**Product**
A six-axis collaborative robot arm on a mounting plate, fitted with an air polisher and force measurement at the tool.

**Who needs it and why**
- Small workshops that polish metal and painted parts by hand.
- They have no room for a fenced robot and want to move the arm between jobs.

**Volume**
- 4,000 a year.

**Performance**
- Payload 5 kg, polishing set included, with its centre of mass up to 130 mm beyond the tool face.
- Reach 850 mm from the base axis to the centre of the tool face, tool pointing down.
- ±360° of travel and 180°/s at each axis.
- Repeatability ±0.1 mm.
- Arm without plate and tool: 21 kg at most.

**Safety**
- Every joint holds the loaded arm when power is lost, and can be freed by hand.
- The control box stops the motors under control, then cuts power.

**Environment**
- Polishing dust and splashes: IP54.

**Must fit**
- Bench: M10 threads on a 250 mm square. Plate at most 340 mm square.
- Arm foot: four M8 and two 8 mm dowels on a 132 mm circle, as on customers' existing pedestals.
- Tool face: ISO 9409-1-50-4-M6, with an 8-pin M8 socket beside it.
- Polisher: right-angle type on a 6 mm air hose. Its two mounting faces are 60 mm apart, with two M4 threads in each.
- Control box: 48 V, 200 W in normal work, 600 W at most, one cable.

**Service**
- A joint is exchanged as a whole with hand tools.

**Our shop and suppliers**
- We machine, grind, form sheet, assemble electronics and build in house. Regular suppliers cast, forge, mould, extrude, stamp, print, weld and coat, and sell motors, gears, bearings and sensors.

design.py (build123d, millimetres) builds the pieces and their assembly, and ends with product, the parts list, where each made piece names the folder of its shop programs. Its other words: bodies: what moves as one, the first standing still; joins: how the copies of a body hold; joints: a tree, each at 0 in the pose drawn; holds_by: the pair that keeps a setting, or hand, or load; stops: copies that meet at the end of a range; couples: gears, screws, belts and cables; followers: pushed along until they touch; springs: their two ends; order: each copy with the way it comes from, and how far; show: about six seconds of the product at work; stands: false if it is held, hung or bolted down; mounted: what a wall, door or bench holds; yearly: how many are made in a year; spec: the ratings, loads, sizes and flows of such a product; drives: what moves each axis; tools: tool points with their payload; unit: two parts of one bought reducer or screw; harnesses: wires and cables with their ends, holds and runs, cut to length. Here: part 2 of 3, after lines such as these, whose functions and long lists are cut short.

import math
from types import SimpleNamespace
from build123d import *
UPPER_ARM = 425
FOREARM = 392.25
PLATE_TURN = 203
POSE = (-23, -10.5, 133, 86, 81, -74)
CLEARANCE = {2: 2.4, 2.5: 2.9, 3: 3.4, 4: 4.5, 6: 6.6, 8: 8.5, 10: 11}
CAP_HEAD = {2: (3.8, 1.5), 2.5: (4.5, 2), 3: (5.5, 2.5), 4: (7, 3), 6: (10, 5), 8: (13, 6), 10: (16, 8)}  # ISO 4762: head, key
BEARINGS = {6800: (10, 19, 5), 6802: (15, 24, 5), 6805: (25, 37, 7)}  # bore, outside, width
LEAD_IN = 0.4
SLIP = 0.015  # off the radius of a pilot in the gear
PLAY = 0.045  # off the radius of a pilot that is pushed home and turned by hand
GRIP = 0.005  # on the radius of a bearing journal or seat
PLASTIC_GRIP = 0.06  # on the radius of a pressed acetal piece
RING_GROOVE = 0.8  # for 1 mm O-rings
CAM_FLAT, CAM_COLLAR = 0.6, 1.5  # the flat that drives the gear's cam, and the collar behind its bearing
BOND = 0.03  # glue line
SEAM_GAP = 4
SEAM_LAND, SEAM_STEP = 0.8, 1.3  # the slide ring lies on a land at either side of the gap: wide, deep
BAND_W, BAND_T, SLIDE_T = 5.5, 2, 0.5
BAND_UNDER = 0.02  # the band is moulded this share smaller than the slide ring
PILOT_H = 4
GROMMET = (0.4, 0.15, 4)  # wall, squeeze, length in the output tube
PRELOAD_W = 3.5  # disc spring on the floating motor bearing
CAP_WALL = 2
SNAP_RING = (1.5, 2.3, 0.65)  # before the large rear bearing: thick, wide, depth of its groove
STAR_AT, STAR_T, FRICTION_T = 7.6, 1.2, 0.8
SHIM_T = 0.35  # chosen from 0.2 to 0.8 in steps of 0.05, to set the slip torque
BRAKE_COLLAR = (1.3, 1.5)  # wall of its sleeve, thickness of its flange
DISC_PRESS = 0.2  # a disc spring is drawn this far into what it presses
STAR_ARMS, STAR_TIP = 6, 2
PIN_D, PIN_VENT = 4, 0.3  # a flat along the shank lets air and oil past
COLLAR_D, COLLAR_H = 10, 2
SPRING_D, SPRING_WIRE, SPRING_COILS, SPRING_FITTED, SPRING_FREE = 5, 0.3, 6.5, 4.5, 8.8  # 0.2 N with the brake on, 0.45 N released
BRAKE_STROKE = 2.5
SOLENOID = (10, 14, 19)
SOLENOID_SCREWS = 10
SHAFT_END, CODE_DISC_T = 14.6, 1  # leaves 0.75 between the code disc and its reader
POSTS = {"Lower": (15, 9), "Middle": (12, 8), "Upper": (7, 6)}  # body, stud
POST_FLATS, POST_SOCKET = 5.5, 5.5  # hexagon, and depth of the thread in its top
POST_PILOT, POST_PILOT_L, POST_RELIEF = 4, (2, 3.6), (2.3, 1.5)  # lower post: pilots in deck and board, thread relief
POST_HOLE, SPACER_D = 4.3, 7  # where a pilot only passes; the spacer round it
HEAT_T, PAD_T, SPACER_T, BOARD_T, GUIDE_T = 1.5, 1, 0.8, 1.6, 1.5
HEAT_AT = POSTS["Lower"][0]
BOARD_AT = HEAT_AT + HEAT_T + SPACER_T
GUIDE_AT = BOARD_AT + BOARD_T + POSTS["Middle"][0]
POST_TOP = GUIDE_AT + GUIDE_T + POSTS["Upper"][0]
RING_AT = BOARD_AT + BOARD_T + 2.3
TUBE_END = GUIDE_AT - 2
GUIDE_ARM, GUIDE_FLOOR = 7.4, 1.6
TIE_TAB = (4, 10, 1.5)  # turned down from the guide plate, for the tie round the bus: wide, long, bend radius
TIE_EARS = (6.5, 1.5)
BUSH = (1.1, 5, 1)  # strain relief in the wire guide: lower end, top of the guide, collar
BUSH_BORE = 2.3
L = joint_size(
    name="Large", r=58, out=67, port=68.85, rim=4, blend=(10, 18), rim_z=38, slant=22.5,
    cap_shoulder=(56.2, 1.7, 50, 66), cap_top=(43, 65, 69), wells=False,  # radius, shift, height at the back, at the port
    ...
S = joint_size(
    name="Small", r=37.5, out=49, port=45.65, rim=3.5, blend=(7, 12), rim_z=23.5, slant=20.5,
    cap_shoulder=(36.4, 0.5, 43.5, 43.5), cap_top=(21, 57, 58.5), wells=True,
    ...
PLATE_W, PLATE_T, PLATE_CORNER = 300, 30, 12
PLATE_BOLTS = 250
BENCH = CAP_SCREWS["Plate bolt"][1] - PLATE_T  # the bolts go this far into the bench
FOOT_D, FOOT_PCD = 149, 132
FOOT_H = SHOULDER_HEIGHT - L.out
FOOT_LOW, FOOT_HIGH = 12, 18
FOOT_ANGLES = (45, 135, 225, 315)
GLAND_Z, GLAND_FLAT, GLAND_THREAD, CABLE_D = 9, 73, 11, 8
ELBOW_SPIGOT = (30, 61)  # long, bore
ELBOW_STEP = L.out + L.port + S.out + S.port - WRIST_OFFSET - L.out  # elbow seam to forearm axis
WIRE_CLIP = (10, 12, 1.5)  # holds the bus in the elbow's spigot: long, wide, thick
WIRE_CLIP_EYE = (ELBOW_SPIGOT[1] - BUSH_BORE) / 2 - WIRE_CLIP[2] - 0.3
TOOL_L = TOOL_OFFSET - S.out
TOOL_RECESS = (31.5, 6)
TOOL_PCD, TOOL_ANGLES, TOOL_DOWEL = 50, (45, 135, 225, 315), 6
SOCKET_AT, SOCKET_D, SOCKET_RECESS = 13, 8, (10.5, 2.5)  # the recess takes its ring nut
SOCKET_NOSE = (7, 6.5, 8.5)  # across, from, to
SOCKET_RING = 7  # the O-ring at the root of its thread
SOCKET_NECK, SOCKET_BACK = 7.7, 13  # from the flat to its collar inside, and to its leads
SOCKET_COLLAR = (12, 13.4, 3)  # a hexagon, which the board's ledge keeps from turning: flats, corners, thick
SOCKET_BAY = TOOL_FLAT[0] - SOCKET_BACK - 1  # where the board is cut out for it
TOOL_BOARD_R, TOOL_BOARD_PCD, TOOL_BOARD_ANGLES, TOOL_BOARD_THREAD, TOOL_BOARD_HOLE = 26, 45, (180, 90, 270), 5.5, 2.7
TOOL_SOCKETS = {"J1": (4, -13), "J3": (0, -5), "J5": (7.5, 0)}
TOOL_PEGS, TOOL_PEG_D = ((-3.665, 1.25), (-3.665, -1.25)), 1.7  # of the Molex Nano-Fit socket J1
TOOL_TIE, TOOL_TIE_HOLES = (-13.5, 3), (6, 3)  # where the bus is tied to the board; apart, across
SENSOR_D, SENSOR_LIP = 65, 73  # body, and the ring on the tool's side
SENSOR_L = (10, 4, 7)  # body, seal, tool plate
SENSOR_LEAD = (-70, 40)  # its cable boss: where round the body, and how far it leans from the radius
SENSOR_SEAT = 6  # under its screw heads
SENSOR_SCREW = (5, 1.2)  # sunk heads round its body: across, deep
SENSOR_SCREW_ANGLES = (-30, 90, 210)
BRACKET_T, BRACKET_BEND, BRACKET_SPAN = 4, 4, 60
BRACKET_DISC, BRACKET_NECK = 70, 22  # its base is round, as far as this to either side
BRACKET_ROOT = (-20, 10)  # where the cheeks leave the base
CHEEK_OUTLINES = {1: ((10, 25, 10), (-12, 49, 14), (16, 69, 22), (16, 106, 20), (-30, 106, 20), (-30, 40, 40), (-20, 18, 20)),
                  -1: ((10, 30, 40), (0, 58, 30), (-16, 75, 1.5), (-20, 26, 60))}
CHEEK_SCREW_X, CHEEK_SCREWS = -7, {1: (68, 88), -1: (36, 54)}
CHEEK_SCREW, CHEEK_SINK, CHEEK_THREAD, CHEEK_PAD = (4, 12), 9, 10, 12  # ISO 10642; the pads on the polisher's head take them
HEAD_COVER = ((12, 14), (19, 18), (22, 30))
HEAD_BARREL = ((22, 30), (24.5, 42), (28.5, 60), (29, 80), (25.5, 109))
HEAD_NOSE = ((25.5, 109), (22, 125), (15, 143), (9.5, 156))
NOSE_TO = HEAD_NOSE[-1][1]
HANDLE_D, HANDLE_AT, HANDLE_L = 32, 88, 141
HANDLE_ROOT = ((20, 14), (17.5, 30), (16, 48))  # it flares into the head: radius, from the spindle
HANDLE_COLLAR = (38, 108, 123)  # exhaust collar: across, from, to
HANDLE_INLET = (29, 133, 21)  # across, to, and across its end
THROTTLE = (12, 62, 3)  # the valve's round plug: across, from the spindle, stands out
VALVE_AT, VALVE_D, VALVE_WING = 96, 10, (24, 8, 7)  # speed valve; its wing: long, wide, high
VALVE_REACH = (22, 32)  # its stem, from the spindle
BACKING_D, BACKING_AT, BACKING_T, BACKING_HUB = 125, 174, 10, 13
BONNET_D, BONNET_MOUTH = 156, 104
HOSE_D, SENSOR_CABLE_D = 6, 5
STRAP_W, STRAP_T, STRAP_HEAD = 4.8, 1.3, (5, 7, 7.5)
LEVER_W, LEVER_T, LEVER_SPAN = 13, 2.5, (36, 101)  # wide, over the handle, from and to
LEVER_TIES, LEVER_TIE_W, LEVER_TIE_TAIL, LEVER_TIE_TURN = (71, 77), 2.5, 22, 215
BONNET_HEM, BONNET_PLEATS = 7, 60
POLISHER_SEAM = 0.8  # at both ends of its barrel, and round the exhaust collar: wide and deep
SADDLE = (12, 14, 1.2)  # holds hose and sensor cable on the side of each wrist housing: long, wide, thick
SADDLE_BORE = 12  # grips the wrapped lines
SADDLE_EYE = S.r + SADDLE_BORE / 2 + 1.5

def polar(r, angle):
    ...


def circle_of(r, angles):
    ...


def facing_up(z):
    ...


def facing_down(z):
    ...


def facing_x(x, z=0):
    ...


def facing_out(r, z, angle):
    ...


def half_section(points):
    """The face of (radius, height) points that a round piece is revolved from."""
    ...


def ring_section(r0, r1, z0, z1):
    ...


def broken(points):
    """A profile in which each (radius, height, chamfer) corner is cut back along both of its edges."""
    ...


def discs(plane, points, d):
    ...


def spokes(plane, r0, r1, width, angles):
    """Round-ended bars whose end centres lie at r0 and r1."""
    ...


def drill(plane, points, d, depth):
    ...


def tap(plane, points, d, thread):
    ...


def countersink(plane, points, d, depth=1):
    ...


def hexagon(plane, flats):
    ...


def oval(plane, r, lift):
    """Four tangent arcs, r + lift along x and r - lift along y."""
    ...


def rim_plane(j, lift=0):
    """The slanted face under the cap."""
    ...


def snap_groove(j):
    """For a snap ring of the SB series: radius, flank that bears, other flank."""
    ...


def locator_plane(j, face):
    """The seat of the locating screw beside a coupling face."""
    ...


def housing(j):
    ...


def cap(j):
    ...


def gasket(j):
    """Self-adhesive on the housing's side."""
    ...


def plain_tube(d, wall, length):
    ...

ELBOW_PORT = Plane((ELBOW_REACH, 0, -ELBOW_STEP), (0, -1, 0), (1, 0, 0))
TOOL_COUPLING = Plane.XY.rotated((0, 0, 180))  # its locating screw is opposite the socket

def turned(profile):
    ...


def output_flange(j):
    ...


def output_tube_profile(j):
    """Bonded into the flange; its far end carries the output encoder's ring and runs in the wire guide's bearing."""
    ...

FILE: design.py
def motor_shaft_profile(j, stock=0):
    """Stock is what grinding takes off the journals, the cam's seat and the seal's land."""
    journal, seat, land, lead = j.journal_r + GRIP + stock, j.rotor_r + 2 * GRIP + stock, j.seal[0] / 2 + stock, LEAD_IN + stock
    rotor_from, end = j.stack[0] - 0.5, j.deck + SHAFT_END
    return broken([(j.shaft_bore / 2, j.front_bearing, 0.3), (journal, j.front_bearing, lead), (journal, j.cam_from - 1), (seat, j.cam_from - 1, 0.3 + stock),
                   (seat, j.cam_to), (land, j.cam_to), (land, rotor_from, lead), (j.rotor_r, rotor_from), (j.rotor_r, j.rear_bearing, 0.2), (journal, j.rear_bearing),
                   (journal, end, lead), (j.shaft_bore / 2, end, 0.3)])


def clip_groove(j):
    """For a circlip to DIN 471."""
    return j.clip_at - 0.1, j.clip_at + j.clip_t


def motor_shaft(j):
    with BuildPart() as part:
        revolve(half_section(motor_shaft_profile(j)), Axis.Z)
        revolve(ring_section(j.groove_r, j.rotor_r, *clip_groove(j)), Axis.Z, mode=Mode.SUBTRACT)
        with Locations(*[(0, s * (j.flats / 2 + 1), j.flats_from) for s in (1, -1)]):  # two flats drive the friction shims
            Box(2 * j.journal_r, 2, SHAFT_END, align=(Align.CENTER, Align.CENTER, Align.MIN), mode=Mode.SUBTRACT)
        with Locations((j.rotor_r - CAM_FLAT, 0, j.cam_to)):
            Box(2, j.rotor_r, 2 * j.cam_w, align=(Align.MIN, Align.CENTER, Align.MAX), mode=Mode.SUBTRACT)
    return part.part


def seal_plate_profile(j):
    """The recess clears the flexspline's diaphragm, and holds an O-ring at its edge."""
    z, floor, seat, lip = j.plate_from, j.plate_from + RING_GROOVE, j.seal[1] / 2, j.seal[0] / 2 + 0.75
    return broken([(seat, floor, LEAD_IN), (j.plate_ring_r + 1, floor), (j.plate_ring_r + 1, z), (j.gear_r - PLAY, z, 0.3), (j.gear_r - PLAY, j.shoulder, LEAD_IN),
                   (seat + 1.8, j.shoulder), (seat + 1.8, z + 6, 0.3), (lip, z + 6), (lip, floor + j.seal[2]), (seat, floor + j.seal[2])])


def seal_plate(j):
    with BuildPart() as part:
        revolve(half_section(seal_plate_profile(j)), Axis.Z)
        drill(facing_up(j.shoulder), circle_of(j.bolt_r, j.gear_angles), CLEARANCE[j.screw], j.plate_t)
    return part.part


def seam_band(j):
    # Drawn as moulded; stretched over the slide ring, it presses that onto its lands
    inside = (j.r - SEAM_STEP + SLIDE_T) * (1 - BAND_UNDER)
    return plain_tube(2 * (inside + BAND_T), BAND_T, BAND_W)


def slide_ring(j):
    """The gap at its butt lets the PTFE grow until it is 45 K warmer."""
    with BuildPart() as part:
        revolve(ring_section(j.r - SEAM_STEP, j.r - SEAM_STEP + SLIDE_T, 0, BAND_W), Axis.Z)
        with Locations((j.r, 0, 0)):
            Box(10, j.slide_gap, 3 * BAND_W, mode=Mode.SUBTRACT)
    return part.part


def star_outline(j):
    """Its arms swell so that they are stressed evenly along their length when one strikes the pin."""
    hub, (root, middle) = j.shim_d / 2, j.star_arm
    side = [(hub - 2, root / 2), ((hub - 2 + j.star_r) / 2, middle / 2), (j.star_r, STAR_TIP / 2)]
    with BuildSketch() as arm:
        with BuildLine():
            for s in (1, -1):
                ThreePointArc(*[(x, s * y) for x, y in side])
            for x, y in side[::2]:
                Line((x, y), (x, -y))
        make_face()
        fillet(arm.vertices().group_by(Axis.X)[-1], 0.6)
    with BuildSketch() as outline:
        Circle(hub)
        with PolarLocations(0, STAR_ARMS, start_angle=180 / STAR_ARMS):
            add(arm.sketch)
        fillet([v for v in outline.vertices() if abs(math.hypot(v.X, v.Y) - hub) < 0.01 and abs(v.Y) > 0.01], j.star_fillet)
        Circle(j.journal_r + 0.1, mode=Mode.SUBTRACT)
    return outline.sketch


def friction_shim_outline(j):
    """Keyed on the shaft's flats, so that the brake slips only on the star wheel's faces."""
    with BuildSketch() as bore:
        Circle(j.journal_r + 0.1)
        Rectangle(j.shim_d, j.flats + 0.2, mode=Mode.INTERSECT)
    with BuildSketch() as outline:
        Circle(j.shim_d / 2)
        add(bore.sketch, mode=Mode.SUBTRACT)
    return outline.sketch


def brake_collar_profile(j):
    """Its flange backs the lower friction shim; its sleeve clamps the rear bearing's inner ring with the brake's spring."""
    bore, sleeve, top = j.journal_r + PLAY, j.journal_r + BRAKE_COLLAR[0], j.star_at - FRICTION_T
    under = top - BRAKE_COLLAR[1]
    return broken([(bore, j.bearing_top, 0.3), (sleeve, j.bearing_top), (sleeve, under), (j.shim_d / 2, under), (j.shim_d / 2, top, 0.2), (bore, top)])


def bay(r, width, angle):
    """A cut-out that runs outward from radius r."""
    with BuildSketch() as sketch:
        with Locations(Rot(0, 0, angle) * Pos(r + 30, 0)):
            RectangleRounded(60, width, 1.5)
    return sketch.sketch


def board_bays(j):
    """For the bus wires, the solenoid and the motor leads."""
    return (j.board_r - 6.5, j.lead_w - 2, 0), (j.solenoid_r - SOLENOID[0] / 2 - 1, SOLENOID[1] + 2, j.pin_angle), (j.board_r - 5.5, j.lead_w - 1, j.lead_angle)


def board_outline(j):
    with BuildSketch() as outline:
        Circle(j.board_r)
        Circle(j.tube_r + 1, mode=Mode.SUBTRACT)
        for cut in board_bays(j):
            add(bay(*cut), mode=Mode.SUBTRACT)
    return outline.sketch


def board_holes(j):
    """The second and the last post locate the board, and with it the encoders' readers; the first earths it."""
    return [(polar(j.post_r, a), POST_PILOT if a in (j.post_angles[1], j.post_angles[-1]) else POST_HOLE) for a in j.post_angles]


def drive_board(j):
    with BuildPart() as part:
        extrude(board_outline(j), BOARD_T)
        for place, d in board_holes(j):
            drill(facing_up(BOARD_T), [place], d, BOARD_T)
    return part.part


def heat_plate_outline(j):
    """Open under the through-hole sockets and round the encoder disc."""
    with BuildSketch() as outline:
        Circle(j.board_r)
        Circle(j.disc_r + 1.5, mode=Mode.SUBTRACT)
        for cut in ((j.sockets["J2"][0] - 4, 2 * abs(j.sockets["J1"][1]) + 9, 0), board_bays(j)[1], (j.motor_socket - 3, 13, j.lead_angle)):
            add(bay(*cut), mode=Mode.SUBTRACT)
        add(discs(Plane.XY, circle_of(j.post_r, j.post_angles), POST_HOLE), mode=Mode.SUBTRACT)
    return outline.sketch


def thermal_pad_outline(j):
    """Under the three half bridges."""
    with BuildSketch() as outline:
        with Locations(Rot(0, 0, j.lead_angle) * Pos(j.bridge_r, 0)):
            RectangleRounded(14, 34, 1)
        add(heat_plate_outline(j), mode=Mode.INTERSECT)
    return outline.sketch


def solenoid_screws(j):
    return [tuple((Rot(0, 0, j.pin_angle) * Pos(j.solenoid_r, s * SOLENOID_SCREWS / 2)).position)[:2] for s in (1, -1)]


def tab_root(j):
    """Where the bend of the tie tab begins."""
    return j.tab_r - GUIDE_T - TIE_TAB[2]


def guide_plate_outline(j):
    with BuildSketch() as outline:
        Circle(j.guide_r + 2)
        add(spokes(Plane.XY, j.guide_r - 3, j.post_r, GUIDE_ARM, j.post_angles))
        Rectangle(tab_root(j), TIE_TAB[0], align=(Align.MIN, Align.CENTER))
        with Locations(Rot(0, 0, j.pin_angle) * Pos(j.solenoid_r, 0)):
            SlotCenterToCenter(SOLENOID_SCREWS, 8, rotation=90)
        post = min(j.post_angles, key=lambda a: abs(a - j.pin_angle))
        ends = Vector(polar(j.solenoid_r, j.pin_angle)), Vector(polar(j.solenoid_r - 1, post))
        SlotCenterPoint((ends[0] + ends[1]) / 2, ends[1], GUIDE_ARM - 1)
        Circle(j.tube_bore / 2 + 2.5, mode=Mode.SUBTRACT)
        for points, d in ((circle_of(j.post_r, j.post_angles), CLEARANCE[3]), (solenoid_screws(j), CLEARANCE[2]), ([polar(j.solenoid_r, j.pin_angle)], 3)):
            add(discs(Plane.XY, points, d), mode=Mode.SUBTRACT)
    return outline.sketch


def guide_plate(j):
    (wide, long, bend), root = TIE_TAB, tab_root(j)
    with BuildPart() as part:
        extrude(guide_plate_outline(j), GUIDE_T)
        with BuildSketch(facing_x(root, GUIDE_T / 2)):
            Rectangle(GUIDE_T, wide)
        revolve(axis=Axis((root, 0, -bend), (0, 1, 0)), revolution_arc=90)
        with BuildSketch(facing_x(j.tab_r, -long)):
            Rectangle(long - bend, wide, align=(Align.MIN, Align.CENTER))
            Rectangle(TIE_EARS[1], TIE_EARS[0], align=(Align.MIN, Align.CENTER))
        extrude(amount=-GUIDE_T)
    return part.part


def flat_piece(outline, thickness):
    with BuildPart() as part:
        extrude(outline, thickness)
    return part.part


def wire_guide_profile(j):
    """Holds the rear bearing of the output tube, and the bush that grips the wires."""
    bore, neck, seat, low, top = j.tube_bore / 2, j.tube_bore / 2 + 2.5 + PLASTIC_GRIP, j.guide_r - PLASTIC_GRIP, TUBE_END - GUIDE_AT - j.guide_w, BUSH[1]
    return broken([(j.guide_r + 0.3, low), (j.guide_r + 1.8, low), (j.guide_r + 1.8, 0), (neck, 0), (neck, top, 0.5), (bore, top, 0.5),
                   (bore, -GUIDE_FLOOR), (j.guide_r - 1.5, -GUIDE_FLOOR), (j.guide_r - 1.5, -2), (seat, -2), (seat, low + 0.5)])


def brake_pin_profile(j, stock=0):
    """The collar's upper edge is left sharp: a chamfer would let the star wheel knock the pin back down."""
    shank = PIN_D / 2 - SLIP + stock
    return broken([(0, -j.pin_l), (shank, -j.pin_l, 0.3 + stock), (shank, 0), (COLLAR_D / 2, 0), (COLLAR_D / 2, COLLAR_H), (0, COLLAR_H)])


VENT_END = (PIN_D / 2 - PIN_VENT, 0, -SPRING_FITTED / 2)


def brake_pin(j):
    with BuildPart() as part:
        revolve(half_section(brake_pin_profile(j)), Axis.Z)
        with Locations(VENT_END):
            Box(1, PIN_D, j.pin_l, align=(Align.MIN, Align.CENTER, Align.MAX), mode=Mode.SUBTRACT)
    return part.part


def lower_post_profile():
    (body, stud), (low, high), pilot, corner = POSTS["Lower"], POST_PILOT_L, POST_PILOT / 2 - SLIP, 0.6 * POST_FLATS
    return broken([(0, -stud), (1.5, -stud, LEAD_IN), (1.5, -low), (pilot, -low, 0.2), (pilot, 0), (corner, 0), (corner, body), (pilot, body),
                   (pilot, body + high, 0.2), (0, body + high)])


def make_lower_post():
    """One pilot stands in a reamed seat of the deck, the other in the drive board."""
    (body, stud), (low, high), (neck, relief) = POSTS["Lower"], POST_PILOT_L, POST_RELIEF
    with BuildPart() as part:
        extrude(hexagon(facing_up(-stud), POST_FLATS), stud + body + high)
        revolve(half_section(lower_post_profile()), Axis.Z, mode=Mode.INTERSECT)
        revolve(ring_section(neck / 2, POST_PILOT, -low - relief, -low), Axis.Z, mode=Mode.SUBTRACT)
        drill(facing_up(body + high), [(0, 0)], 3.1, high)
        tap(facing_up(body), [(0, 0)], 3, POST_SOCKET)
    return part.part


def make_brake_spring():
    return plain_tube(SPRING_D, SPRING_WIRE, SPRING_FITTED)


def tool_board_outline():
    with BuildSketch() as outline:
        Circle(TOOL_BOARD_R)
        add(discs(Plane.XY, [(TOOL_TIE[0] + s * TOOL_TIE_HOLES[0] / 2, TOOL_TIE[1]) for s in (1, -1)], TOOL_TIE_HOLES[1]), mode=Mode.SUBTRACT)
        add(bay(SOCKET_BAY, SOCKET_COLLAR[1] + 1.6, 0), mode=Mode.SUBTRACT)
    return outline.sketch


def make_tool_board():
    with BuildPart() as part:
        extrude(tool_board_outline(), BOARD_T)
        drill(facing_up(BOARD_T), circle_of(TOOL_BOARD_PCD / 2, TOOL_BOARD_ANGLES), TOOL_BOARD_HOLE, BOARD_T)
        drill(facing_up(BOARD_T), [Vector(TOOL_SOCKETS["J1"]) + peg for peg in TOOL_PEGS], TOOL_PEG_D, BOARD_T)
    return part.part


BRACKET_HOLES = circle_of(16, (0, 90, 180, 270))
BRACKET_FLAT, CHEEK_FROM = BRACKET_SPAN / 2 - BRACKET_BEND, BRACKET_BEND + BRACKET_T  # where each bend begins and ends
CHEEKS = [Plane((CHEEK_SCREW_X, side * BRACKET_SPAN / 2, z), (1, 0, 0), (0, side, 0)) for side, heights in CHEEK_SCREWS.items() for z in heights]


def bracket_base():
    back, front = BRACKET_ROOT
    with BuildSketch() as base:
        Circle(BRACKET_DISC / 2)
        Rectangle(2 * BRACKET_DISC, 2 * BRACKET_NECK, mode=Mode.INTERSECT)
        fillet(base.vertices(), 6)
        with Locations(((back + front) / 2, 0)):
            Rectangle(front - back, 2 * BRACKET_FLAT)
        fillet([v for v in base.vertices() if round(v.X, 3) in BRACKET_ROOT and round(abs(v.Y), 3) == BRACKET_NECK], 3)
        add(discs(Plane.XY, BRACKET_HOLES, CLEARANCE[6]), mode=Mode.SUBTRACT)
    return base.sketch


def cheek_outline(side):
    (back, front), corners = BRACKET_ROOT, CHEEK_OUTLINES[side]
    with BuildSketch() as cheek:
        Polygon((back, CHEEK_FROM), (front, CHEEK_FROM), *[corner[:2] for corner in corners], align=None)
        for x, z, r in corners:
            fillet(cheek.vertices().sort_by_distance((x, z, 0))[0], r)
    return cheek.sketch


def make_polisher_bracket():
    back, front = BRACKET_ROOT
    with BuildPart() as part:
        extrude(bracket_base(), BRACKET_T)
        for side in CHEEK_OUTLINES:
            with BuildSketch(Plane.XZ.offset(-side * BRACKET_FLAT)):
                with Locations((back, 0)):
                    Rectangle(front - back, BRACKET_T, align=Align.MIN)
            revolve(axis=Axis((0, side * BRACKET_FLAT, CHEEK_FROM), (side, 0, 0)), revolution_arc=90)
            extrude(Plane.XZ.offset(-side * BRACKET_SPAN / 2) * cheek_outline(side), BRACKET_T, dir=(0, side, 0))
        for cheek in CHEEKS:
            drill(cheek.offset(BRACKET_T), [(0, 0)], CLEARANCE[CHEEK_SCREW[0]], BRACKET_T)
            countersink(cheek.offset(BRACKET_T), [(0, 0)], CHEEK_SINK, BRACKET_T - 1)
    return part.part


# ---------------------------------------------------------------- each module piece in its two sizes
def make_large_housing():
    return housing(L)


def make_small_housing():
    return housing(S)


def make_large_cap():
    return cap(L)


def make_small_cap():
    return cap(S)


def make_large_cap_gasket():
    return gasket(L)


def make_small_cap_gasket():
    return gasket(S)


def make_large_seam_band():
    return seam_band(L)


def make_small_seam_band():
    return seam_band(S)


def make_large_slide_ring():
    return slide_ring(L)


def make_small_slide_ring():
    return slide_ring(S)


def make_large_output_flange():
    return output_flange(L)


def make_small_output_flange():
    return output_flange(S)


def make_large_output_tube():
    return turned(output_tube_profile(L))


def make_small_output_tube():
    return turned(output_tube_profile(S))


def make_large_motor_shaft():
    return motor_shaft(L)


def make_small_motor_shaft():
    return motor_shaft(S)


def make_large_seal_plate():
    return seal_plate(L)


def make_small_seal_plate():
    return seal_plate(S)


def make_large_star_wheel():
    return flat_piece(star_outline(L), STAR_T)


def make_small_star_wheel():
    return flat_piece(star_outline(S), STAR_T)


def make_large_friction_shim():
    return flat_piece(friction_shim_outline(L), FRICTION_T)


def make_small_friction_shim():
    return flat_piece(friction_shim_outline(S), FRICTION_T)


def make_large_brake_collar():
    return turned(brake_collar_profile(L))


def make_small_brake_collar():
    return turned(brake_collar_profile(S))


def make_large_heat_plate():
    return flat_piece(heat_plate_outline(L), HEAT_T)


def make_small_heat_plate():
    return flat_piece(heat_plate_outline(S), HEAT_T)


def make_large_thermal_pad():
    return flat_piece(thermal_pad_outline(L), PAD_T)


def make_small_thermal_pad():
    return flat_piece(thermal_pad_outline(S), PAD_T)


def make_large_drive_board():
    return drive_board(L)


def make_small_drive_board():
    return drive_board(S)


def make_large_guide_plate():
    return guide_plate(L)


def make_small_guide_plate():
    return guide_plate(S)


def make_large_wire_guide():
    return turned(wire_guide_profile(L))


def make_small_wire_guide():
    return turned(wire_guide_profile(S))


def make_large_brake_pin():
    return brake_pin(L)


def make_small_brake_pin():
    return brake_pin(S)


# ================================================================ bought parts of a joint module, to catalogue sizes
def race_height(j):
    return j.ring_from + j.ring_w - j.roller - 1.5


def rigid_ring(j):
    z, groove = j.gear_front, j.gear_pilot_r + 1.25
    with BuildPart() as part:
        revolve(half_section([(groove, z), (j.spline_r, z), (j.spline_r, j.ring_from), (j.teeth_r, j.ring_from), (j.teeth_r, j.cam_from - 0.2),
                              (j.gear_pilot_r, j.cam_from - 0.2), (j.gear_pilot_r, z + 0.8), (groove, z + 0.8)]), Axis.Z)
        drill(facing_down(z), circle_of(j.flange_screw_r, j.flange_angles), CLEARANCE[j.screw], j.spline_w)
    return part.part


def inner_race(j):
    r, z0, z1, mid, v = j.race_r - 0.2, j.ring_from, j.ring_from + j.ring_w, race_height(j), j.roller - 0.2
    with BuildPart() as part:
        revolve(half_section([(j.teeth_r + 0.6, z0), (r, z0), (r, mid - v), (r - v, mid), (r, mid + v), (r, z1), (j.teeth_r + 0.6, z1)]), Axis.Z)
        drill(facing_down(z0), circle_of(j.flange_screw_r, j.flange_angles), j.screw, j.race_thread)
    return part.part


def outer_race(j):
    r, z0, mid, v = j.race_r + 0.2, j.ring_from - 0.5, race_height(j), j.roller - 0.2
    with BuildPart() as part:
        revolve(half_section([(r + 2.6, z0), (j.gear_r - SLIP, z0), (j.gear_r - SLIP, j.hat_from), (r, j.hat_from), (r, mid + v), (r + v, mid), (r, mid - v),
                              (r, z0 + 4), (r + 2.6, z0 + 4)]), Axis.Z)
        drill(facing_down(z0), circle_of(j.bolt_r, j.gear_angles), CLEARANCE[j.screw], j.hat_from - z0)
    return part.part


def roller_set(j):
    d = j.roller * math.sqrt(2) - 0.04
    with BuildPart() as part:
        revolve(ring_section(j.race_r - 0.15, j.race_r + 0.15, -0.5, 0.5), Axis.Z)
        with Locations(*[Rot(0, 0, (k + 0.5) * 360 / j.rollers) * Pos(j.race_r, 0) * Rot(0, 45 * (-1) ** k, 0) for k in range(j.rollers)]):
            Cylinder(d / 2, d - 0.3)
    return part.part


def flexspline(j):
    z0, z1, wall = j.cam_from, j.plate_from, j.cup_r + j.cup_t
    with BuildPart() as part:
        revolve(half_section([(j.cup_r, z0), (j.teeth_r - 0.1, z0), (j.teeth_r - 0.1, z0 + j.cam_w), (wall, z0 + j.cam_w + 1), (wall, z1 - j.cup_t),
                              (j.race_r + 0.2, z1 - j.cup_t), (j.race_r + 0.2, j.hat_from), (j.gear_r - SLIP, j.hat_from), (j.gear_r - SLIP, z1), (j.cup_r, z1)]), Axis.Z)
        drill(facing_up(z1), circle_of(j.bolt_r, j.gear_angles), CLEARANCE[j.screw], j.hat_t)
    return part.part


def wave_cam(j):
    with BuildPart() as part:
        extrude(oval(facing_up(j.cam_from), j.cam_r, j.cam_lift), j.cam_w)
        extrude(discs(facing_up(j.cam_to), [(0, 0)], 2 * j.cam_r + 2.4), -CAM_COLLAR)
        with BuildSketch(facing_up(j.cam_from)):
            Circle(j.rotor_r)
            with Locations((j.rotor_r - CAM_FLAT + BOND, 0)):
                Rectangle(2, j.rotor_r, align=(Align.MIN, Align.CENTER), mode=Mode.SUBTRACT)
        extrude(amount=j.cam_to - j.cam_from, mode=Mode.SUBTRACT)
    return part.part


def wave_bearing(j):
    outside, ring = j.cup_r - j.cam_lift - 0.05, j.cam_w / 6
    with BuildPart() as part:
        for r, mode in ((outside, Mode.ADD), (outside - ring, Mode.SUBTRACT), (j.cam_r + ring, Mode.ADD), (j.cam_r, Mode.SUBTRACT)):
            extrude(oval(facing_up(j.cam_from), r, j.cam_lift), j.cam_w, mode=mode)
        with Locations(*[(*polar((outside + j.cam_r) / 2 + polar(j.cam_lift, 2 * a)[0], a), j.cam_from + j.cam_w / 2) for a in range(0, 360, 20)]):
            Sphere((outside - j.cam_r) / 2 - 0.7 * ring)
    return part.part


def lip_seal(r0, r1, width):
    return turned([(r0, 0.4), (r0 + 0.8, 0), (r0 + 1.3, width - 1.2), (r1 - 0.9, width - 1.2), (r1 - 0.9, 0), (r1, 0), (r1, width), (r0 + 0.7, width), (r0, 1)])


def stator(j):
    pitch = 360 / j.slots
    with BuildPart() as part:
        with BuildSketch(facing_up(j.stack[0] - j.coil)):
            Circle(j.stator_r - 2)
            Circle(j.air_r + 1, mode=Mode.SUBTRACT)
            with PolarLocations(j.stator_r, j.slots, start_angle=j.lead_angle + pitch / 2):
                Rectangle(j.stator_r, 1, mode=Mode.SUBTRACT)
        extrude(amount=j.stack[1] - j.stack[0] + 2 * j.coil)
        revolve(ring_section(j.air_r, j.stator_r - BOND, *j.stack), Axis.Z)
    return part.part


def rotor(j):
    with BuildPart() as part:
        with BuildSketch(facing_up(j.stack[0] - 0.5)):
            Circle(j.air_r - 0.5)
            Circle(j.rotor_r + BOND, mode=Mode.SUBTRACT)
            with PolarLocations(j.air_r, j.slots - 2):
                Rectangle(6, 1, mode=Mode.SUBTRACT)
        extrude(amount=j.stack[1] - j.stack[0] + 1)
    return part.part


def bearing_ring(number, outer):
    bore, outside, width = BEARINGS[number]
    parting, play = bore + 0.32 * (outside - bore), 0.05
    with BuildPart() as part:
        add(plain_tube(outside, (outside - parting) / 2 - play, width) if outer else plain_tube(parting, (parting - bore) / 2, width))
        with Locations((0, 0, width / 2)):
            Torus(parting / 2, 1 + play * outer, mode=Mode.SUBTRACT if outer else Mode.ADD)
    return part.part


def o_ring(inside_r):
    with BuildPart() as part:
        Torus(inside_r + 0.5, 0.5)
    return part.part


def grommet(j):
    wall, squeeze, length = GROMMET
    outside = j.tube_bore / 2 + squeeze
    return turned(broken([(outside - wall, -1, 0.6), (outside + 1.5, -1, 0.4), (outside + 1.5, 0), (outside, 0), (outside, length, 0.3), (outside - wall, length)]))


def wire_bush(j):
    """Slit, so that it opens round the wires; pressed into the wire guide, it closes on them."""
    (low, top, collar), outside = BUSH, j.tube_bore / 2 + 2 * GROMMET[1]
    with BuildPart() as part:
        revolve(half_section(broken([(BUSH_BORE / 2, low, 0.6), (outside, low, 0.6), (outside, top), (outside + 1, top), (outside + 1, top + collar),
                                     (BUSH_BORE / 2, top + collar, 0.6)])), Axis.Z)
        Box(2 * outside, 0.1, 4 * top, align=(Align.MAX, Align.CENTER, Align.CENTER), mode=Mode.SUBTRACT)
    return part.part


def circlip(j):
    with BuildPart() as part:
        with BuildSketch():
            with Locations((-0.4, 0)):
                Circle(j.journal_r + 1.6)
            eyes = [(j.journal_r + 1.2, s * 2.4) for s in (1, -1)]
            add(discs(Plane.XY, eyes, 3.8))
            add(discs(Plane.XY, eyes, 1.7), mode=Mode.SUBTRACT)
            Circle(j.groove_r, mode=Mode.SUBTRACT)
            with Locations((j.journal_r, 0)):
                Rectangle(8, 1.4, mode=Mode.SUBTRACT)
        extrude(amount=j.clip_t)
    return part.part


def snap_ring(j):
    thick, wide, deep = SNAP_RING
    with BuildPart() as part:
        revolve(ring_section(j.seat_r + deep - wide, j.seat_r + deep, 0, thick), Axis.Z)
        with Locations((j.seat_r, 0, 0)):
            Box(4 * wide, 6, 4 * thick, mode=Mode.SUBTRACT)
    return part.part


def setting_shim(j):
    return plain_tube(j.shim_d, j.shim_d / 2 - j.journal_r - 0.1, SHIM_T)


def clutch_washer(j):
    """A disc spring, with its rim on the upper friction shim."""
    inner, outer = j.journal_r + 0.1, j.shim_d / 2
    return turned([(inner, j.clutch_h - j.clutch_t), (outer, -DISC_PRESS), (outer, j.clutch_t - DISC_PRESS), (inner, j.clutch_h)])


def preload_spring(j):
    """A disc spring, with its rim on the bearing's outer ring."""
    outer = j.seat_r - 0.2
    return turned([(outer - PRELOAD_W, -j.preload_h), (outer, DISC_PRESS - j.preload_t), (outer, DISC_PRESS), (outer - PRELOAD_W, j.preload_t - j.preload_h)])


def encoder_disc(j):
    """Its hub is centred on the journal, and it is bonded down on the shaft's end, which sets the reader's gap."""
    bore, hub, end, hole = j.journal_r + BOND, j.clip_at + j.clip_t + 0.3, j.deck + SHAFT_END, j.shaft_bore / 2 + 0.5
    return turned([(bore, hub), (bore + 2, hub), (bore + 2, end), (j.disc_r, end), (j.disc_r, end + CODE_DISC_T), (hole, end + CODE_DISC_T), (hole, end), (bore, end)])


def encoder_ring(j):
    bore, z0, z1 = j.tube_r - SLIP + BOND, j.deck + RING_AT, j.deck + TUBE_END - j.guide_w
    return turned([(bore, z0), (j.ring_r, z0), (j.ring_r, z0 + 2), (bore + 1.3, z0 + 2), (bore + 1.3, z1), (bore, z1)])


ARMATURE = (5, -15.5, 8)  # diameter, lower end when pulled in, length
PUSH_ROD = 2
PLUNGER_TIP = SPRING_FITTED + COLLAR_H - GUIDE_AT


def make_solenoid_frame():
    (deep, wide, high), (d, low, long) = SOLENOID, ARMATURE
    with BuildPart() as part:
        with BuildSketch(Plane.YZ):
            with Locations((0, -high / 2)):
                Rectangle(wide, high)
                Rectangle(wide - 2.4, high - 6, mode=Mode.SUBTRACT)
        extrude(amount=deep / 2, both=True)
        extrude(discs(Plane.XY, [(0, 0)], deep - 0.4), -high)
        drill(facing_up(low + long + BRAKE_STROKE), [(0, 0)], d + 0.1, long + BRAKE_STROKE)
        drill(Plane.XY, [(0, 0)], PUSH_ROD + 0.1, high)
        drill(Plane.XY, [(0, s * SOLENOID_SCREWS / 2) for s in (1, -1)], 2, 3.2)
    return part.part


def make_solenoid_plunger():
    (d, low, long), tip, rod = ARMATURE, PLUNGER_TIP, PUSH_ROD / 2
    return turned(broken([(0, tip), (rod, tip, 0.3), (rod, low), (d / 2, low), (d / 2, low + long), (rod, low + long), (rod, 4), (0, 4)]))


def post(body, stud):
    with BuildPart() as part:
        extrude(hexagon(Plane.XY, POST_FLATS), body)
        extrude(discs(Plane.XY, [(0, 0)], 3), -stud)
        drill(facing_up(body), [(0, 0)], 3, POST_SOCKET)
    return part.part


# ================================================================ screws and other bought parts
def cap_screw(d, length):
    head, key = CAP_HEAD[d]
    with BuildPart() as part:
        revolve(half_section(broken([(0, -length), (d / 2, -length, 0.12 * d), (d / 2, 0), (head / 2, 0), (head / 2, d, 0.1 * d), (0, d)])), Axis.Z)
        extrude(hexagon(facing_up(d), key), -0.55 * d, mode=Mode.SUBTRACT)
    return part.part


def button_screw(length):
    with BuildPart() as part:
        revolve(half_section([(0, -length), (1.15, -length), (1.5, 0.35 - length), (1.5, 0), (2.85, 0), (2.85, 0.25), (2.6, 0.65), (1.3, 1.65), (0, 1.65)]), Axis.Z)
        extrude(hexagon(facing_up(1.65), 2), -1.1, mode=Mode.SUBTRACT)
    return part.part

def cheek_screw():
    d, length = CHEEK_SCREW
    with BuildPart() as part:
        revolve(half_section(broken([(0, -length), (d / 2, -length, 0.1 * d), (d / 2, -0.62 * d), (1.12 * d, 0), (0, 0)])), Axis.Z)
        extrude(hexagon(Plane.XY, 2.5), -1.8, mode=Mode.SUBTRACT)
    return part.part


def coupling_screw(j):
    """Hexagon screw with a captive washer; its origin is under the washer."""
    washer, head = {3: (0.5, 2), 4: (0.8, 2.8)}[j.screw]
    with BuildPart() as part:
        extrude(discs(Plane.XY, [(0, 0)], j.screw), washer - j.coupling_screw)
        extrude(discs(Plane.XY, [(0, 0)], 2 * j.screw), washer)
        extrude(hexagon(facing_up(washer), CAP_HEAD[j.screw][0]), head)
    return part.part


def dowel(d, length):
    return turned(broken([(0, 0), (d / 2 + GRIP, 0, d / 10), (d / 2 + GRIP, length, d / 10), (0, length)]))


def set_screw(d, length):
    with BuildPart() as part:
        revolve(half_section(broken([(0, -length), (d / 2, -length, 0.45), (d / 2, 0), (0, 0)])), Axis.Z)
        extrude(hexagon(Plane.XY, d / 2), -0.6 * d, mode=Mode.SUBTRACT)
    return part.part


def make_cable_gland():
    with BuildPart() as part:
        revolve(half_section([(0, -8), (6, -8), (6, 15), (7.4, 15), (5.5, 21), (0, 21)]), Axis.Z)
        extrude(hexagon(Plane.XY, 15), 3.5)
        extrude(hexagon(facing_up(6), 15), 9)
        drill(facing_down(-8), [(0, 0)], CABLE_D, 29)
    return part.part


def make_wire_clip():
    """Its self-adhesive foot follows the bore."""
    (long, wide, thick), r = WIRE_CLIP, ELBOW_SPIGOT[1] / 2
    with BuildPart() as part:
        with BuildSketch():
            Circle(r)
            Circle(r - thick, mode=Mode.SUBTRACT)
            Rectangle(2 * r, wide, align=(Align.MIN, Align.CENTER), mode=Mode.INTERSECT)
            with Locations((WIRE_CLIP_EYE, 0)):
                Circle(BUSH_BORE / 2 + thick)
                Circle(BUSH_BORE / 2, mode=Mode.SUBTRACT)
        extrude(amount=long / 2, both=True)
    return part.part


def make_tool_socket():
    """M8 panel plug with eight pins, to IEC 61076-2-104; pushed through from inside with its leads on, and drawn up by the ring nut."""
    (flats, corners, thick), (nose, nose_from, tip) = SOCKET_COLLAR, SOCKET_NOSE
    r, root, groove = SOCKET_D / 2, SOCKET_RING / 2 + 0.1, -SOCKET_NECK - RING_GROOVE
    with BuildPart() as part:
        revolve(half_section([(0, -SOCKET_BACK), (3.6, -SOCKET_BACK), (3.6, -SOCKET_NECK - thick), (corners / 2, -SOCKET_NECK - thick), (corners / 2, -SOCKET_NECK),
                              (r + 1.3, -SOCKET_NECK), (r + 1.3, groove), (r, groove), (r, 0), (root, 0), (root, 1.2), (r, 1.2), (r, nose_from - 0.5),
                              (nose / 2, nose_from), (nose / 2, tip), (3, tip), (3, 3), (0, 3)]), Axis.Z)
        extrude(hexagon(Plane.XY.rotated((0, 0, 30)), flats), SOCKET_BACK, both=True, mode=Mode.INTERSECT)
        extrude(discs(facing_up(3), [(0, 0), *circle_of(1.9, [k * 360 / 7 for k in range(7)])], 0.6), 4.5)
    return part.part


def make_socket_nut():
    outside, high = SOCKET_RECESS[0] - 0.3, SOCKET_RECESS[1]
    with BuildPart() as part:
        revolve(ring_section(SOCKET_D / 2, outside / 2, -high, 0), Axis.Z)
        Box(outside + 1, 1.2, 1.4, mode=Mode.SUBTRACT)  # slot for its driver
    return part.part


def sensor_layer(k, first, last, edge=0.5):
    """first and last: across, on the robot's side and on the tool's."""
    z0, z1 = sum(SENSOR_L[:k]), sum(SENSOR_L[:k + 1])
    with BuildPart() as part:
        revolve(half_section(broken([(0, z0), (first / 2, z0, edge), (last / 2, z1, edge), (0, z1)])), Axis.Z)
        drill(facing_down(SENSOR_SEAT), circle_of(TOOL_PCD / 2, TOOL_ANGLES), 11, sum(SENSOR_L))
    return part.part


def make_sensor_body():
    with BuildPart() as part:
        add(sensor_layer(0, SENSOR_D, SENSOR_D))
        extrude(discs(Plane.XY, [(0, 0)], TOOL_RECESS[0] - 2 * SLIP), -3)
        extrude(discs(Plane.XY, [(TOOL_PCD / 2, 0)], TOOL_DOWEL - 2 * SLIP), -5)
        drill(facing_down(0), circle_of(TOOL_PCD / 2, TOOL_ANGLES), CLEARANCE[6], SENSOR_L[0])
        extrude(discs(SENSOR_OUTLET, [(0, 0)], 8), -22)
        for angle in SENSOR_SCREW_ANGLES:
            seat = facing_out(SENSOR_D / 2, SENSOR_L[0] / 2, angle)
            drill(seat, [(0, 0)], *SENSOR_SCREW)
            extrude(discs(seat.offset(-0.3), [(0, 0)], SENSOR_SCREW[0] - 0.8), -SENSOR_SCREW[1])
            extrude(hexagon(seat, 2), -1.5, mode=Mode.SUBTRACT)
    return part.part


SENSOR_OUTLET = Plane((*polar(SENSOR_D / 2 + 7, SENSOR_LEAD[0]), SENSOR_L[0] / 2), x_dir=(0, 0, 1), z_dir=(*polar(1, sum(SENSOR_LEAD)), 0))


def make_sensor_cell():
    return sensor_layer(1, SENSOR_D, SENSOR_LIP - 3, edge=0.2)


def make_sensor_plate():
    with BuildPart() as part:
        add(sensor_layer(2, SENSOR_LIP, SENSOR_LIP, edge=1))
        drill(facing_up(sum(SENSOR_L)), BRACKET_HOLES, 6, SENSOR_L[2])
    return part.part


HANDLE = facing_x(0, HANDLE_AT)
SPINDLE_D = 14


def polisher_head():
    with BuildPart() as head:
        with BuildSketch(Plane.XZ):
            with BuildLine():
                ThreePointArc(*HEAD_COVER)
                Spline(*HEAD_BARREL)
                Spline(*HEAD_NOSE)
                Polyline(HEAD_NOSE[-1], (0, NOSE_TO), (0, HEAD_COVER[0][1]), HEAD_COVER[0])
            make_face()
            with Locations(HEAD_BARREL[0], HEAD_NOSE[0]):
                Rectangle(2 * POLISHER_SEAM, POLISHER_SEAM, mode=Mode.SUBTRACT)
        revolve(axis=Axis.Z)
    return head.part


def polisher_handle():
    (collar, start, end), (inlet, step, tip) = HANDLE_COLLAR, HANDLE_INLET
    corners = [(collar / 2, start), (collar / 2, end), (inlet / 2, step), (tip / 2, HANDLE_L)]
    with BuildPart() as handle:
        with BuildSketch(Plane.XZ) as section:
            with BuildLine():
                Spline(*HANDLE_ROOT, tangents=((-1, 4), (0, 1)))
                Polyline(HANDLE_ROOT[-1], (HANDLE_D / 2, start - 3), *corners[:2], (inlet / 2, end), corners[2], (tip / 2, step), corners[3],
                         (0, HANDLE_L), (0, HANDLE_ROOT[0][1]), HANDLE_ROOT[0])
            make_face()
            fillet([section.vertices().sort_by_distance((*corner, 0))[0] for corner in corners], 3)
            with Locations((collar / 2, (start + end) / 2)):
                Rectangle(2 * POLISHER_SEAM, POLISHER_SEAM, mode=Mode.SUBTRACT)
        revolve(axis=Axis.Z)
    return HANDLE.location * handle.part


def throttle_lever():
    """A strip that follows the handle's curve. It is tied down: the cell's valve starts and stops the polisher."""
    (tip, heel), top = LEVER_SPAN, HANDLE_D / 2 + LEVER_T
    with BuildPart() as lever:
        with BuildSketch(facing_down(HANDLE_AT)):
            with Locations(((tip + heel) / 2, 0)):
                RectangleRounded(heel - tip, LEVER_W, 4)
        extrude(amount=top + 1)
        extrude(discs(HANDLE, [(0, 0)], 2 * top), HANDLE_L, mode=Mode.INTERSECT)
        extrude(discs(Plane.XZ, [(heel - 6, HANDLE_AT - HANDLE_D / 2 + 1)], 3), LEVER_W / 2 + 1, both=True)  # its hinge pin
    return lever.part


def make_polisher_body():
    plug, plug_at, proud = THROTTLE
    with BuildPart() as part:
        for feature in (polisher_head, polisher_handle, throttle_lever):
            add(feature())
        extrude(discs(Plane(HANDLE.location * facing_out(0, plug_at, 180).location), [(0, 0)], plug), HANDLE_D / 2 + proud)
        for side, (low, high) in CHEEK_SCREWS.items():
            with BuildSketch(Plane.XZ):
                with Locations((CHEEK_SCREW_X, (low + high) / 2)):
                    SlotCenterToCenter(high - low, CHEEK_PAD, rotation=90)
            extrude(amount=-side * BRACKET_SPAN / 2)
        drill(Plane.XZ.offset(VALVE_REACH[1]), [(0, VALVE_AT)], VALVE_D, VALVE_REACH[1] - VALVE_REACH[0])
        drill(facing_up(NOSE_TO), [(0, 0)], SPINDLE_D + 0.1, 30)
        drill(facing_up(NOSE_TO - 20), [(0, 0)], SPINDLE_D + 6.2, 10.1)
        drill(HANDLE.offset(HANDLE_L), [(0, 0)], 10, 9)
        for cheek in CHEEKS:
            drill(cheek, [(0, 0)], CHEEK_SCREW[0], CHEEK_THREAD)
    return part.part


VALVE_THREAD = [(0, -y, VALVE_AT) for y in VALVE_REACH]


def make_polisher_valve():
    (long, wide, high), (inner, outer) = VALVE_WING, VALVE_REACH
    with BuildPart() as part:
        with BuildSketch(Plane.XZ.offset(outer)):
            with Locations((0, VALVE_AT)):
                RectangleRounded(wide, long, 2.5)
        extrude(amount=high)
        fillet(part.faces().sort_by(Axis.Y)[0].edges(), 1.5)
        extrude(discs(Plane.XZ.offset(inner), [(0, VALVE_AT)], VALVE_D), outer - inner + high / 2)
    return part.part


def make_polisher_spindle():
    r, collar = SPINDLE_D / 2, BACKING_AT - BACKING_HUB
    return turned([(0, NOSE_TO - 30), (r + 3, NOSE_TO - 30), (r + 3, NOSE_TO - 20.1), (r, NOSE_TO - 20.1), (r, NOSE_TO + 2), (2 * r, NOSE_TO + 2), (2 * r, collar),
                   (r, collar), (r, BACKING_AT), (0, BACKING_AT)])


def make_backing_pad():
    r, hub, face = SPINDLE_D / 2, BACKING_AT - BACKING_HUB, BACKING_AT + BACKING_T
    return turned([(0, BACKING_AT + 3), (r, BACKING_AT + 3), (r, hub), (17, hub), (20, hub + 6), (BONNET_MOUTH / 2 - 2, BACKING_AT), (BACKING_D / 2, BACKING_AT),
                   (BACKING_D / 2, face), (0, face)])


def make_wool_bonnet():
    with BuildPart() as part:
        with BuildSketch(Plane.XZ) as section:
            with Locations((0, BACKING_AT - 5)):
                Rectangle(BONNET_D / 2, BACKING_T + 20, align=Align.MIN)
            fillet(section.vertices().group_by(Axis.X)[-1], 13)
        revolve(axis=Axis.Z)
        drill(facing_down(BACKING_AT), [(0, 0)], BACKING_D, BACKING_T)
        drill(facing_up(BACKING_AT), [(0, 0)], BONNET_MOUTH, 5)
        with Locations((0, 0, BACKING_AT - 4.5)):
            Torus((BONNET_MOUTH + BONNET_HEM) / 2 - 0.5, BONNET_HEM / 2)
        with BuildSketch(facing_down(BACKING_AT - 6)):  # the hem is gathered by its elastic
            with PolarLocations((BONNET_MOUTH + BONNET_HEM) / 2, BONNET_PLEATS, start_angle=180 / BONNET_PLEATS):
                Rectangle(2 * BONNET_HEM, 0.8)
        extrude(amount=BONNET_HEM, mode=Mode.SUBTRACT)
    return part.part


FITTING_L = 12


def make_hose_fitting():
    with BuildPart() as part:
        revolve(half_section([(0, -7), (5, -7), (5, 0), (6, 0), (6, FITTING_L - 3), (4.5, FITTING_L - 3), (4.5, FITTING_L - 1.5), (6, FITTING_L - 1.5), (6, FITTING_L), (0, FITTING_L)]), Axis.Z)
        extrude(hexagon(Plane.XY, 13), 5)
        drill(facing_up(FITTING_L), [(0, 0)], 4, FITTING_L + 7)
    return part.part


def strap_eyes(d):
    """Where hose and sensor cable lie in the strap round a tube of diameter d."""
    return (d / 2 + 5, 3.6), (d / 2 + 5, -3.2)


def strap(d):
    with BuildPart() as part:
        with BuildSketch():
            Circle(d / 2 + STRAP_T)
            with Locations((d / 2 + 3.5, 0.3)):
                RectangleRounded(11.5, 15, 4)
            Circle(d / 2, mode=Mode.SUBTRACT)
            for eye, size in zip(strap_eyes(d), (HOSE_D, SENSOR_CABLE_D)):
                add(discs(Plane.XY, [eye], size), mode=Mode.SUBTRACT)
        extrude(amount=STRAP_W / 2, both=True)
        with Locations((-(d + STRAP_HEAD[0]) / 2 - 0.1, 0, 0)):
            Box(*STRAP_HEAD)
    return part.part


def make_hose_saddle():
    """Its self-adhesive foot follows the housing."""
    long, wide, thick = SADDLE
    with BuildPart() as part:
        with BuildSketch():
            Circle(S.r + thick)
            Rectangle(2 * S.r, wide, align=(Align.MIN, Align.MIN), mode=Mode.INTERSECT)
            Rectangle(SADDLE_EYE, SADDLE_BORE / 2, align=(Align.MIN, Align.MIN))
            Circle(S.r, mode=Mode.SUBTRACT)
            with Locations((SADDLE_EYE, 0)):
                Circle(SADDLE_BORE / 2 + thick)
                Circle(SADDLE_BORE / 2, mode=Mode.SUBTRACT)
        extrude(amount=long / 2, both=True)
    return part.part


def make_lever_tie():
    """Round the polisher's handle and its lever, with the tail left standing."""
    r = HANDLE_D / 2
    with BuildPart() as part:
        with BuildSketch():
            with Locations(Rot(0, 0, LEVER_TIE_TURN) * Pos(r, 0)):
                Rectangle(5, 4, align=(Align.MIN, Align.CENTER))
                Rectangle(LEVER_TIE_TAIL, 1, align=(Align.MIN, Align.CENTER))
            for thick, mode in ((1, Mode.ADD), (0, Mode.SUBTRACT)):
                Circle(r + thick, mode=mode)
                with BuildLine():
                    crown = circle_of(r + LEVER_T + thick, (158, 180, 202))
                    ThreePointArc(*crown)
                    Polyline(crown[-1], *circle_of(r + thick, (230, 130)), crown[0])
                make_face(mode=mode)
        extrude(amount=LEVER_TIE_W / 2, both=True)
    return part.part


def port_of(j):
    return facing_x(j.port).location


def spun(angle):
    return Rot(0, 0, angle)


def raised(z):
    return Pos(0, 0, z)


def joint(name, size, angle, case=None, face=None):
    """A module placed by its housing (case) or by the coupling face that its output flange sits on."""
    case = case or face * raised(size.out) * spun(angle)
    face = face or case * spun(angle) * raised(-size.out)
    return SimpleNamespace(name=name, size=size, case=case, face=face, output=face * raised(size.out), port=case * port_of(size))


FLIP = Rot(180, 0, 0)
PLATE = raised(BENCH) * spun(PLATE_TURN)
FOOT = PLATE * raised(PLATE_T)
BASE = joint("base", L, POSE[0], face=FOOT * raised(FOOT_H))
SHOULDER = joint("shoulder", L, POSE[1], face=BASE.port)
ELBOW = joint("elbow", L, POSE[2] + 180, case=SHOULDER.case * Pos(UPPER_ARM, 0, 0) * spun(180))
FOREARM_PORT = ELBOW.face * ELBOW_PORT.location
WRIST_1 = joint("wrist 1", S, POSE[3], case=ELBOW.face * Pos(FOREARM, 0, -ELBOW_STEP) * Rot(0, 180, 0))
WRIST_2 = joint("wrist 2", S, POSE[4], case=WRIST_1.face * port_of(S).inverse())
WRIST_3 = joint("wrist 3", S, POSE[5] + 180, case=WRIST_2.face * port_of(S).inverse())
TOOL_FLANGE = WRIST_3.face * TOOL_COUPLING.location.inverse()
TOOL_FACE = TOOL_FLANGE * raised(-TOOL_L) * FLIP
BRACKET = TOOL_FACE * raised(sum(SENSOR_L))
LARGE, SMALL = (BASE, SHOULDER, ELBOW), (WRIST_1, WRIST_2, WRIST_3)
JOINTS = LARGE + SMALL


# ================================================================ copies, bodies, joins and steps
PLACES, BODIES, JOINS = {}, {"base": []}, []


def put(piece, body, *places):
    """Enters copies of a piece on a body, and gives their names (one name for one place)."""
    known = PLACES.setdefault(piece, [])
    names = [f"{piece}-{len(known) + k + 1}" for k in range(len(places))]
    known += places
    BODIES.setdefault(body, []).extend(names)
    return names if len(names) > 1 else names[0]


def point(frame, x=0, y=0, z=0):
    return [round(v, 4) for v in (frame * Pos(x, y, z)).position]


def way(frame, x=0, y=0, z=1):
    return [round(v, 7) for v in ((frame * Pos(x, y, z)).position - frame.position).normalized()]


def ring_of(frame, r, angles, z=0, turn=Rot()):
    return [frame * spun(a) * Pos(r, 0, z) * turn for a in angles]


def step(names, frame=None, side=1, travel=60, **more):
    names = [names] if isinstance(names, str) else list(names)
    return {"put": names, **({"from": way(frame, z=side), "travel": travel} if frame else {}), **more}


def bearing(number, outer_body, inner_body, place):
    return put(f"Bearing {number} outer ring", outer_body, place), put(f"Bearing {number} inner ring", inner_body, place)


def coupling(j, face, body, band_body):
    """Screws, locating screw, slide ring and band of a keyhole coupling."""
    c = SimpleNamespace(size=j, face=face)
    c.screws = put(f"{j.name} coupling screw", body, *ring_of(face, j.bolt_r, j.port_angles, j.rim, spun(30)))
    c.locator = put(f"{j.name} locating screw", body, face * locator_plane(j, Plane.XY).location)
    c.slide_ring = put(f"{j.name} slide ring", band_body, face * raised(j.rim + (SEAM_GAP - BAND_W) / 2))
    c.band = put(f"{j.name} seam band", band_body, face * raised(j.rim + (SEAM_GAP - BAND_W) / 2))
    JOINS.append([c.band, c.slide_ring, "press"])  # held by the band's tension
    return c


def twisted_on(name, c, side):
    """The step that hooks a coupling together; side is 1 if the flange is brought."""
    return step(name, c.face, side, 40, turn={"at": point(c.face), "axis": way(c.face), "angle": -side * c.size.twist})


def located(j, face, name):
    return step(name, face * locator_plane(j, Plane.XY).location, travel=25)


def closed(c):
    # The band is a closed ring: it waits on the housing while the coupling is made, and is then pushed over the seam
    return [located(c.size, c.face, c.locator), step(c.slide_ring, in_place="opened"), step(c.band, in_place="wound")]


def fit_out(m, case, out):
    """Places every part of a module: on the housing's body (case), the output's (out), the rotor's, the star wheel's, the plunger's or the brake pin's."""
    j, n, at = m.size, m.size.name, m.case
    spin, brake, deck = f"{m.name} rotor", f"{m.name} brake", m.case * raised(m.size.deck)
    m.case_body, m.out_body, m.pin_at = case, out, deck * spun(j.pin_angle) * Pos(j.pin_r, 0, 0)
    m.housing, m.stator, m.rotor = put(f"{n} housing", case, at), put(f"{n} stator", case, at), put(f"{n} rotor", spin, at)
    shaft, seal_plate = put(f"{n} motor shaft", spin, at), put(f"{n} seal plate", case, at)
    shaft_seal = put(f"{n} shaft seal", case, at * raised(j.plate_from + RING_GROOVE))
    plate_ring = put(f"{n} plate O-ring", case, at * raised(j.plate_from + RING_GROOVE / 2))
    m.wave, m.rigid = put(f"{n} wave bearing", spin, at), put(f"{n} rigid ring", out, m.output)
    cam = put(f"{n} wave cam", spin, at)
    gear = [cam, m.wave, m.rigid, put(f"{n} flexspline", case, at), put(f"{n} outer race", case, at), put(f"{n} inner race", out, m.output),
            put(f"{n} roller set", case, at * raised(race_height(j))), put(f"{n} output seal", case, at * raised(j.ring_from + 0.5))]
    gear_screws = put(f"{n} gear screw", case, *ring_of(at, j.bolt_r, j.gear_angles, j.ring_from - 0.5, FLIP))
    flange, tube = put(f"{n} output flange", out, m.output), put(f"{n} output tube", out, m.output)
    flange_ring = put(f"{n} O-ring", out, m.output * raised(j.gear_front + RING_GROOVE / 2))
    mouth = put(f"{n} grommet", out, m.output * raised(j.tube_from))
    preload = put(f"{n} preload spring", out, at * raised(j.front_bearing))
    flange_screws = put(f"{n} flange screw", out, *ring_of(m.output, j.flange_screw_r, j.flange_angles, j.sink - j.out - PILOT_H, FLIP))
    front, rear = bearing(j.bearing, out, spin, at * raised(j.front_bearing)), bearing(j.bearing, case, spin, at * raised(j.rear_bearing))
    steady = bearing(j.tube_bearing, case, out, deck * raised(TUBE_END - j.guide_w))
    # The gear's thrust is 120 N in a large joint, where a snap ring backs the rear bearing, and 40 N in a small one
    retainers = [put(f"{n} snap ring", case, at * raised(snap_groove(j)[1]))] if j.ring_room else []
    collar, clip = put(f"{n} brake collar", spin, at), put(f"{n} circlip", spin, at * raised(j.clip_at))
    friction = put(f"{n} friction shim", spin, *[at * raised(z - FRICTION_T) for z in (j.star_at, j.clutch_at)])
    star = put(f"{n} star wheel", f"{m.name} star", at * spun(j.pin_angle) * raised(j.star_at))
    washer, shim = put(f"{n} clutch washer", spin, at * raised(j.clutch_at)), put(f"{n} setting shim", spin, at * raised(j.clip_at - SHIM_T))
    m.slip_clutch = [friction[1], star]
    disc, ring = put(f"{n} motor encoder disc", spin, at), put(f"{n} output encoder ring", out, m.output)
    # The plunger only bears on the pin's collar, so that their two guides needn't be in line
    m.coil_at = m.pin_at * Pos(j.solenoid_r - j.pin_r, 0, GUIDE_AT)
    m.pin, m.spring = put(f"{n} brake pin", f"{m.name} pin", m.pin_at * raised(SPRING_FITTED)), put("Brake spring", case, m.pin_at)
    m.solenoid, m.plunger = put("Solenoid frame", case, m.coil_at), put("Solenoid plunger", brake, m.coil_at)
    coil_screws = put("Solenoid screw", case, *[deck * Pos(*p, GUIDE_AT + GUIDE_T) for p in solenoid_screws(j)])
    lower, middle, upper, m.cap_screws = (put(piece, case, *ring_of(deck, j.post_r, j.post_angles, z, spun(30))) for piece, z in (
        ("Lower post", 0), ("Middle post", BOARD_AT + BOARD_T), ("Upper post", GUIDE_AT + GUIDE_T), ("Cap screw", POST_TOP + CAP_WALL)))
    heat, pad = put(f"{n} heat plate", case, deck * raised(HEAT_AT)), put(f"{n} thermal pad", case, deck * raised(HEAT_AT + HEAT_T))
    # The posts clamp the board through spacers, which are stuck to the heat plate so that they stay when it is lifted
    spacers = put("Board spacer", case, *ring_of(deck, j.post_r, j.post_angles, HEAT_AT + HEAT_T))
    m.board = put(f"{n} drive board", case, deck * raised(BOARD_AT))
    m.guide_plate, guide = put(f"{n} guide plate", case, deck * raised(GUIDE_AT)), put(f"{n} wire guide", case, deck * raised(GUIDE_AT))
    m.bush = put(f"{n} wire bush", case, deck * raised(GUIDE_AT))
    m.gasket, m.cap = put(f"{n} cap gasket", case, at * rim_plane(j).location), put(f"{n} cap", case, at)
    m.seam = coupling(j, m.face, out, case)
    # A module is calibrated as a whole, and is exchanged as a whole in service
    JOINS.extend([a, b, "glue"] for a, b in ((m.stator, m.housing), (m.rotor, shaft), (tube, flange), (disc, shaft), (ring, tube), (m.gasket, m.housing),
                                             *((stuck, heat) for stuck in (pad, *spacers))))
    JOINS.extend([a, b, "press"] for a, b in ((shaft_seal, seal_plate), (cam, shaft), (front[1], shaft), (rear[0], m.housing), (rear[1], shaft),
                                              (steady[0], guide), (guide, m.guide_plate), (mouth, tube), (m.bush, guide)))
    JOINS.extend([[clip, shaft, "snap"], *([retainer, m.housing, "snap"] for retainer in retainers)])
    m.steps = [
        step(m.housing), *[step(name, at, -1, 100) for name in (rear, *retainers, m.stator)],
        {"group": f"{m.name} gear", "steps": [
            step(gear), step(shaft, at, 1, 80), step(front, at, -1, 30),
            {"group": f"{m.name} seal", "steps": [step(seal_plate), step(shaft_seal, at, -1, 20), step(plate_ring, at, -1, 20)]},
            step(f"@{m.name} seal", at, 1, 80), step(m.rotor, at, 1, 80)]},
        step(f"@{m.name} gear", at, -1, 120), step(gear_screws, at, -1),
        {"group": f"{m.name} flange", "steps": [step(flange), step(tube, at, 1, 30), *[step(name, at, 1, 140) for name in (preload, flange_ring)]]},
        step(f"@{m.name} flange", at, -1, 140), step(flange_screws, at, -1), step(mouth, at, -1),
        *[step(name, at) for name in (m.spring, m.pin, collar, friction[0], star, friction[1], washer, shim, clip)],
        *[step(name, at) for name in (lower, heat, pad, spacers, disc, m.board, ring, middle)],
        {"group": f"{m.name} guide", "steps": [
            step(m.guide_plate), step(guide, at, -1, 20), step(steady, at, -1, 20), step([m.solenoid, m.plunger], at, -1, 20), step(coil_screws, at, 1, 20)]},
        step(f"@{m.name} guide", at), step(upper, at)]


LINKS = ("base", "shoulder link", "upper arm", "forearm", "wrist 1 link", "wrist 2 link", "tool link")
for number, module in enumerate(JOINTS):
    module.on, module.moves = LINKS[number:number + 2]
    fit_out(module, *((module.moves, module.on) if module in (BASE, SHOULDER) else (module.on, module.moves)))

plate, foot = put("Mounting plate", "base", PLATE), put("Foot", "base", FOOT)
plate_bolts = put("Plate bolt", "base", *[FOOT * Pos(s * PLATE_BOLTS / 2, -s * PLATE_BOLTS / 2) for s in (1, -1)])
foot_bolts = put("Foot bolt", "base", *ring_of(FOOT, FOOT_PCD / 2, FOOT_ANGLES, FOOT_LOW))
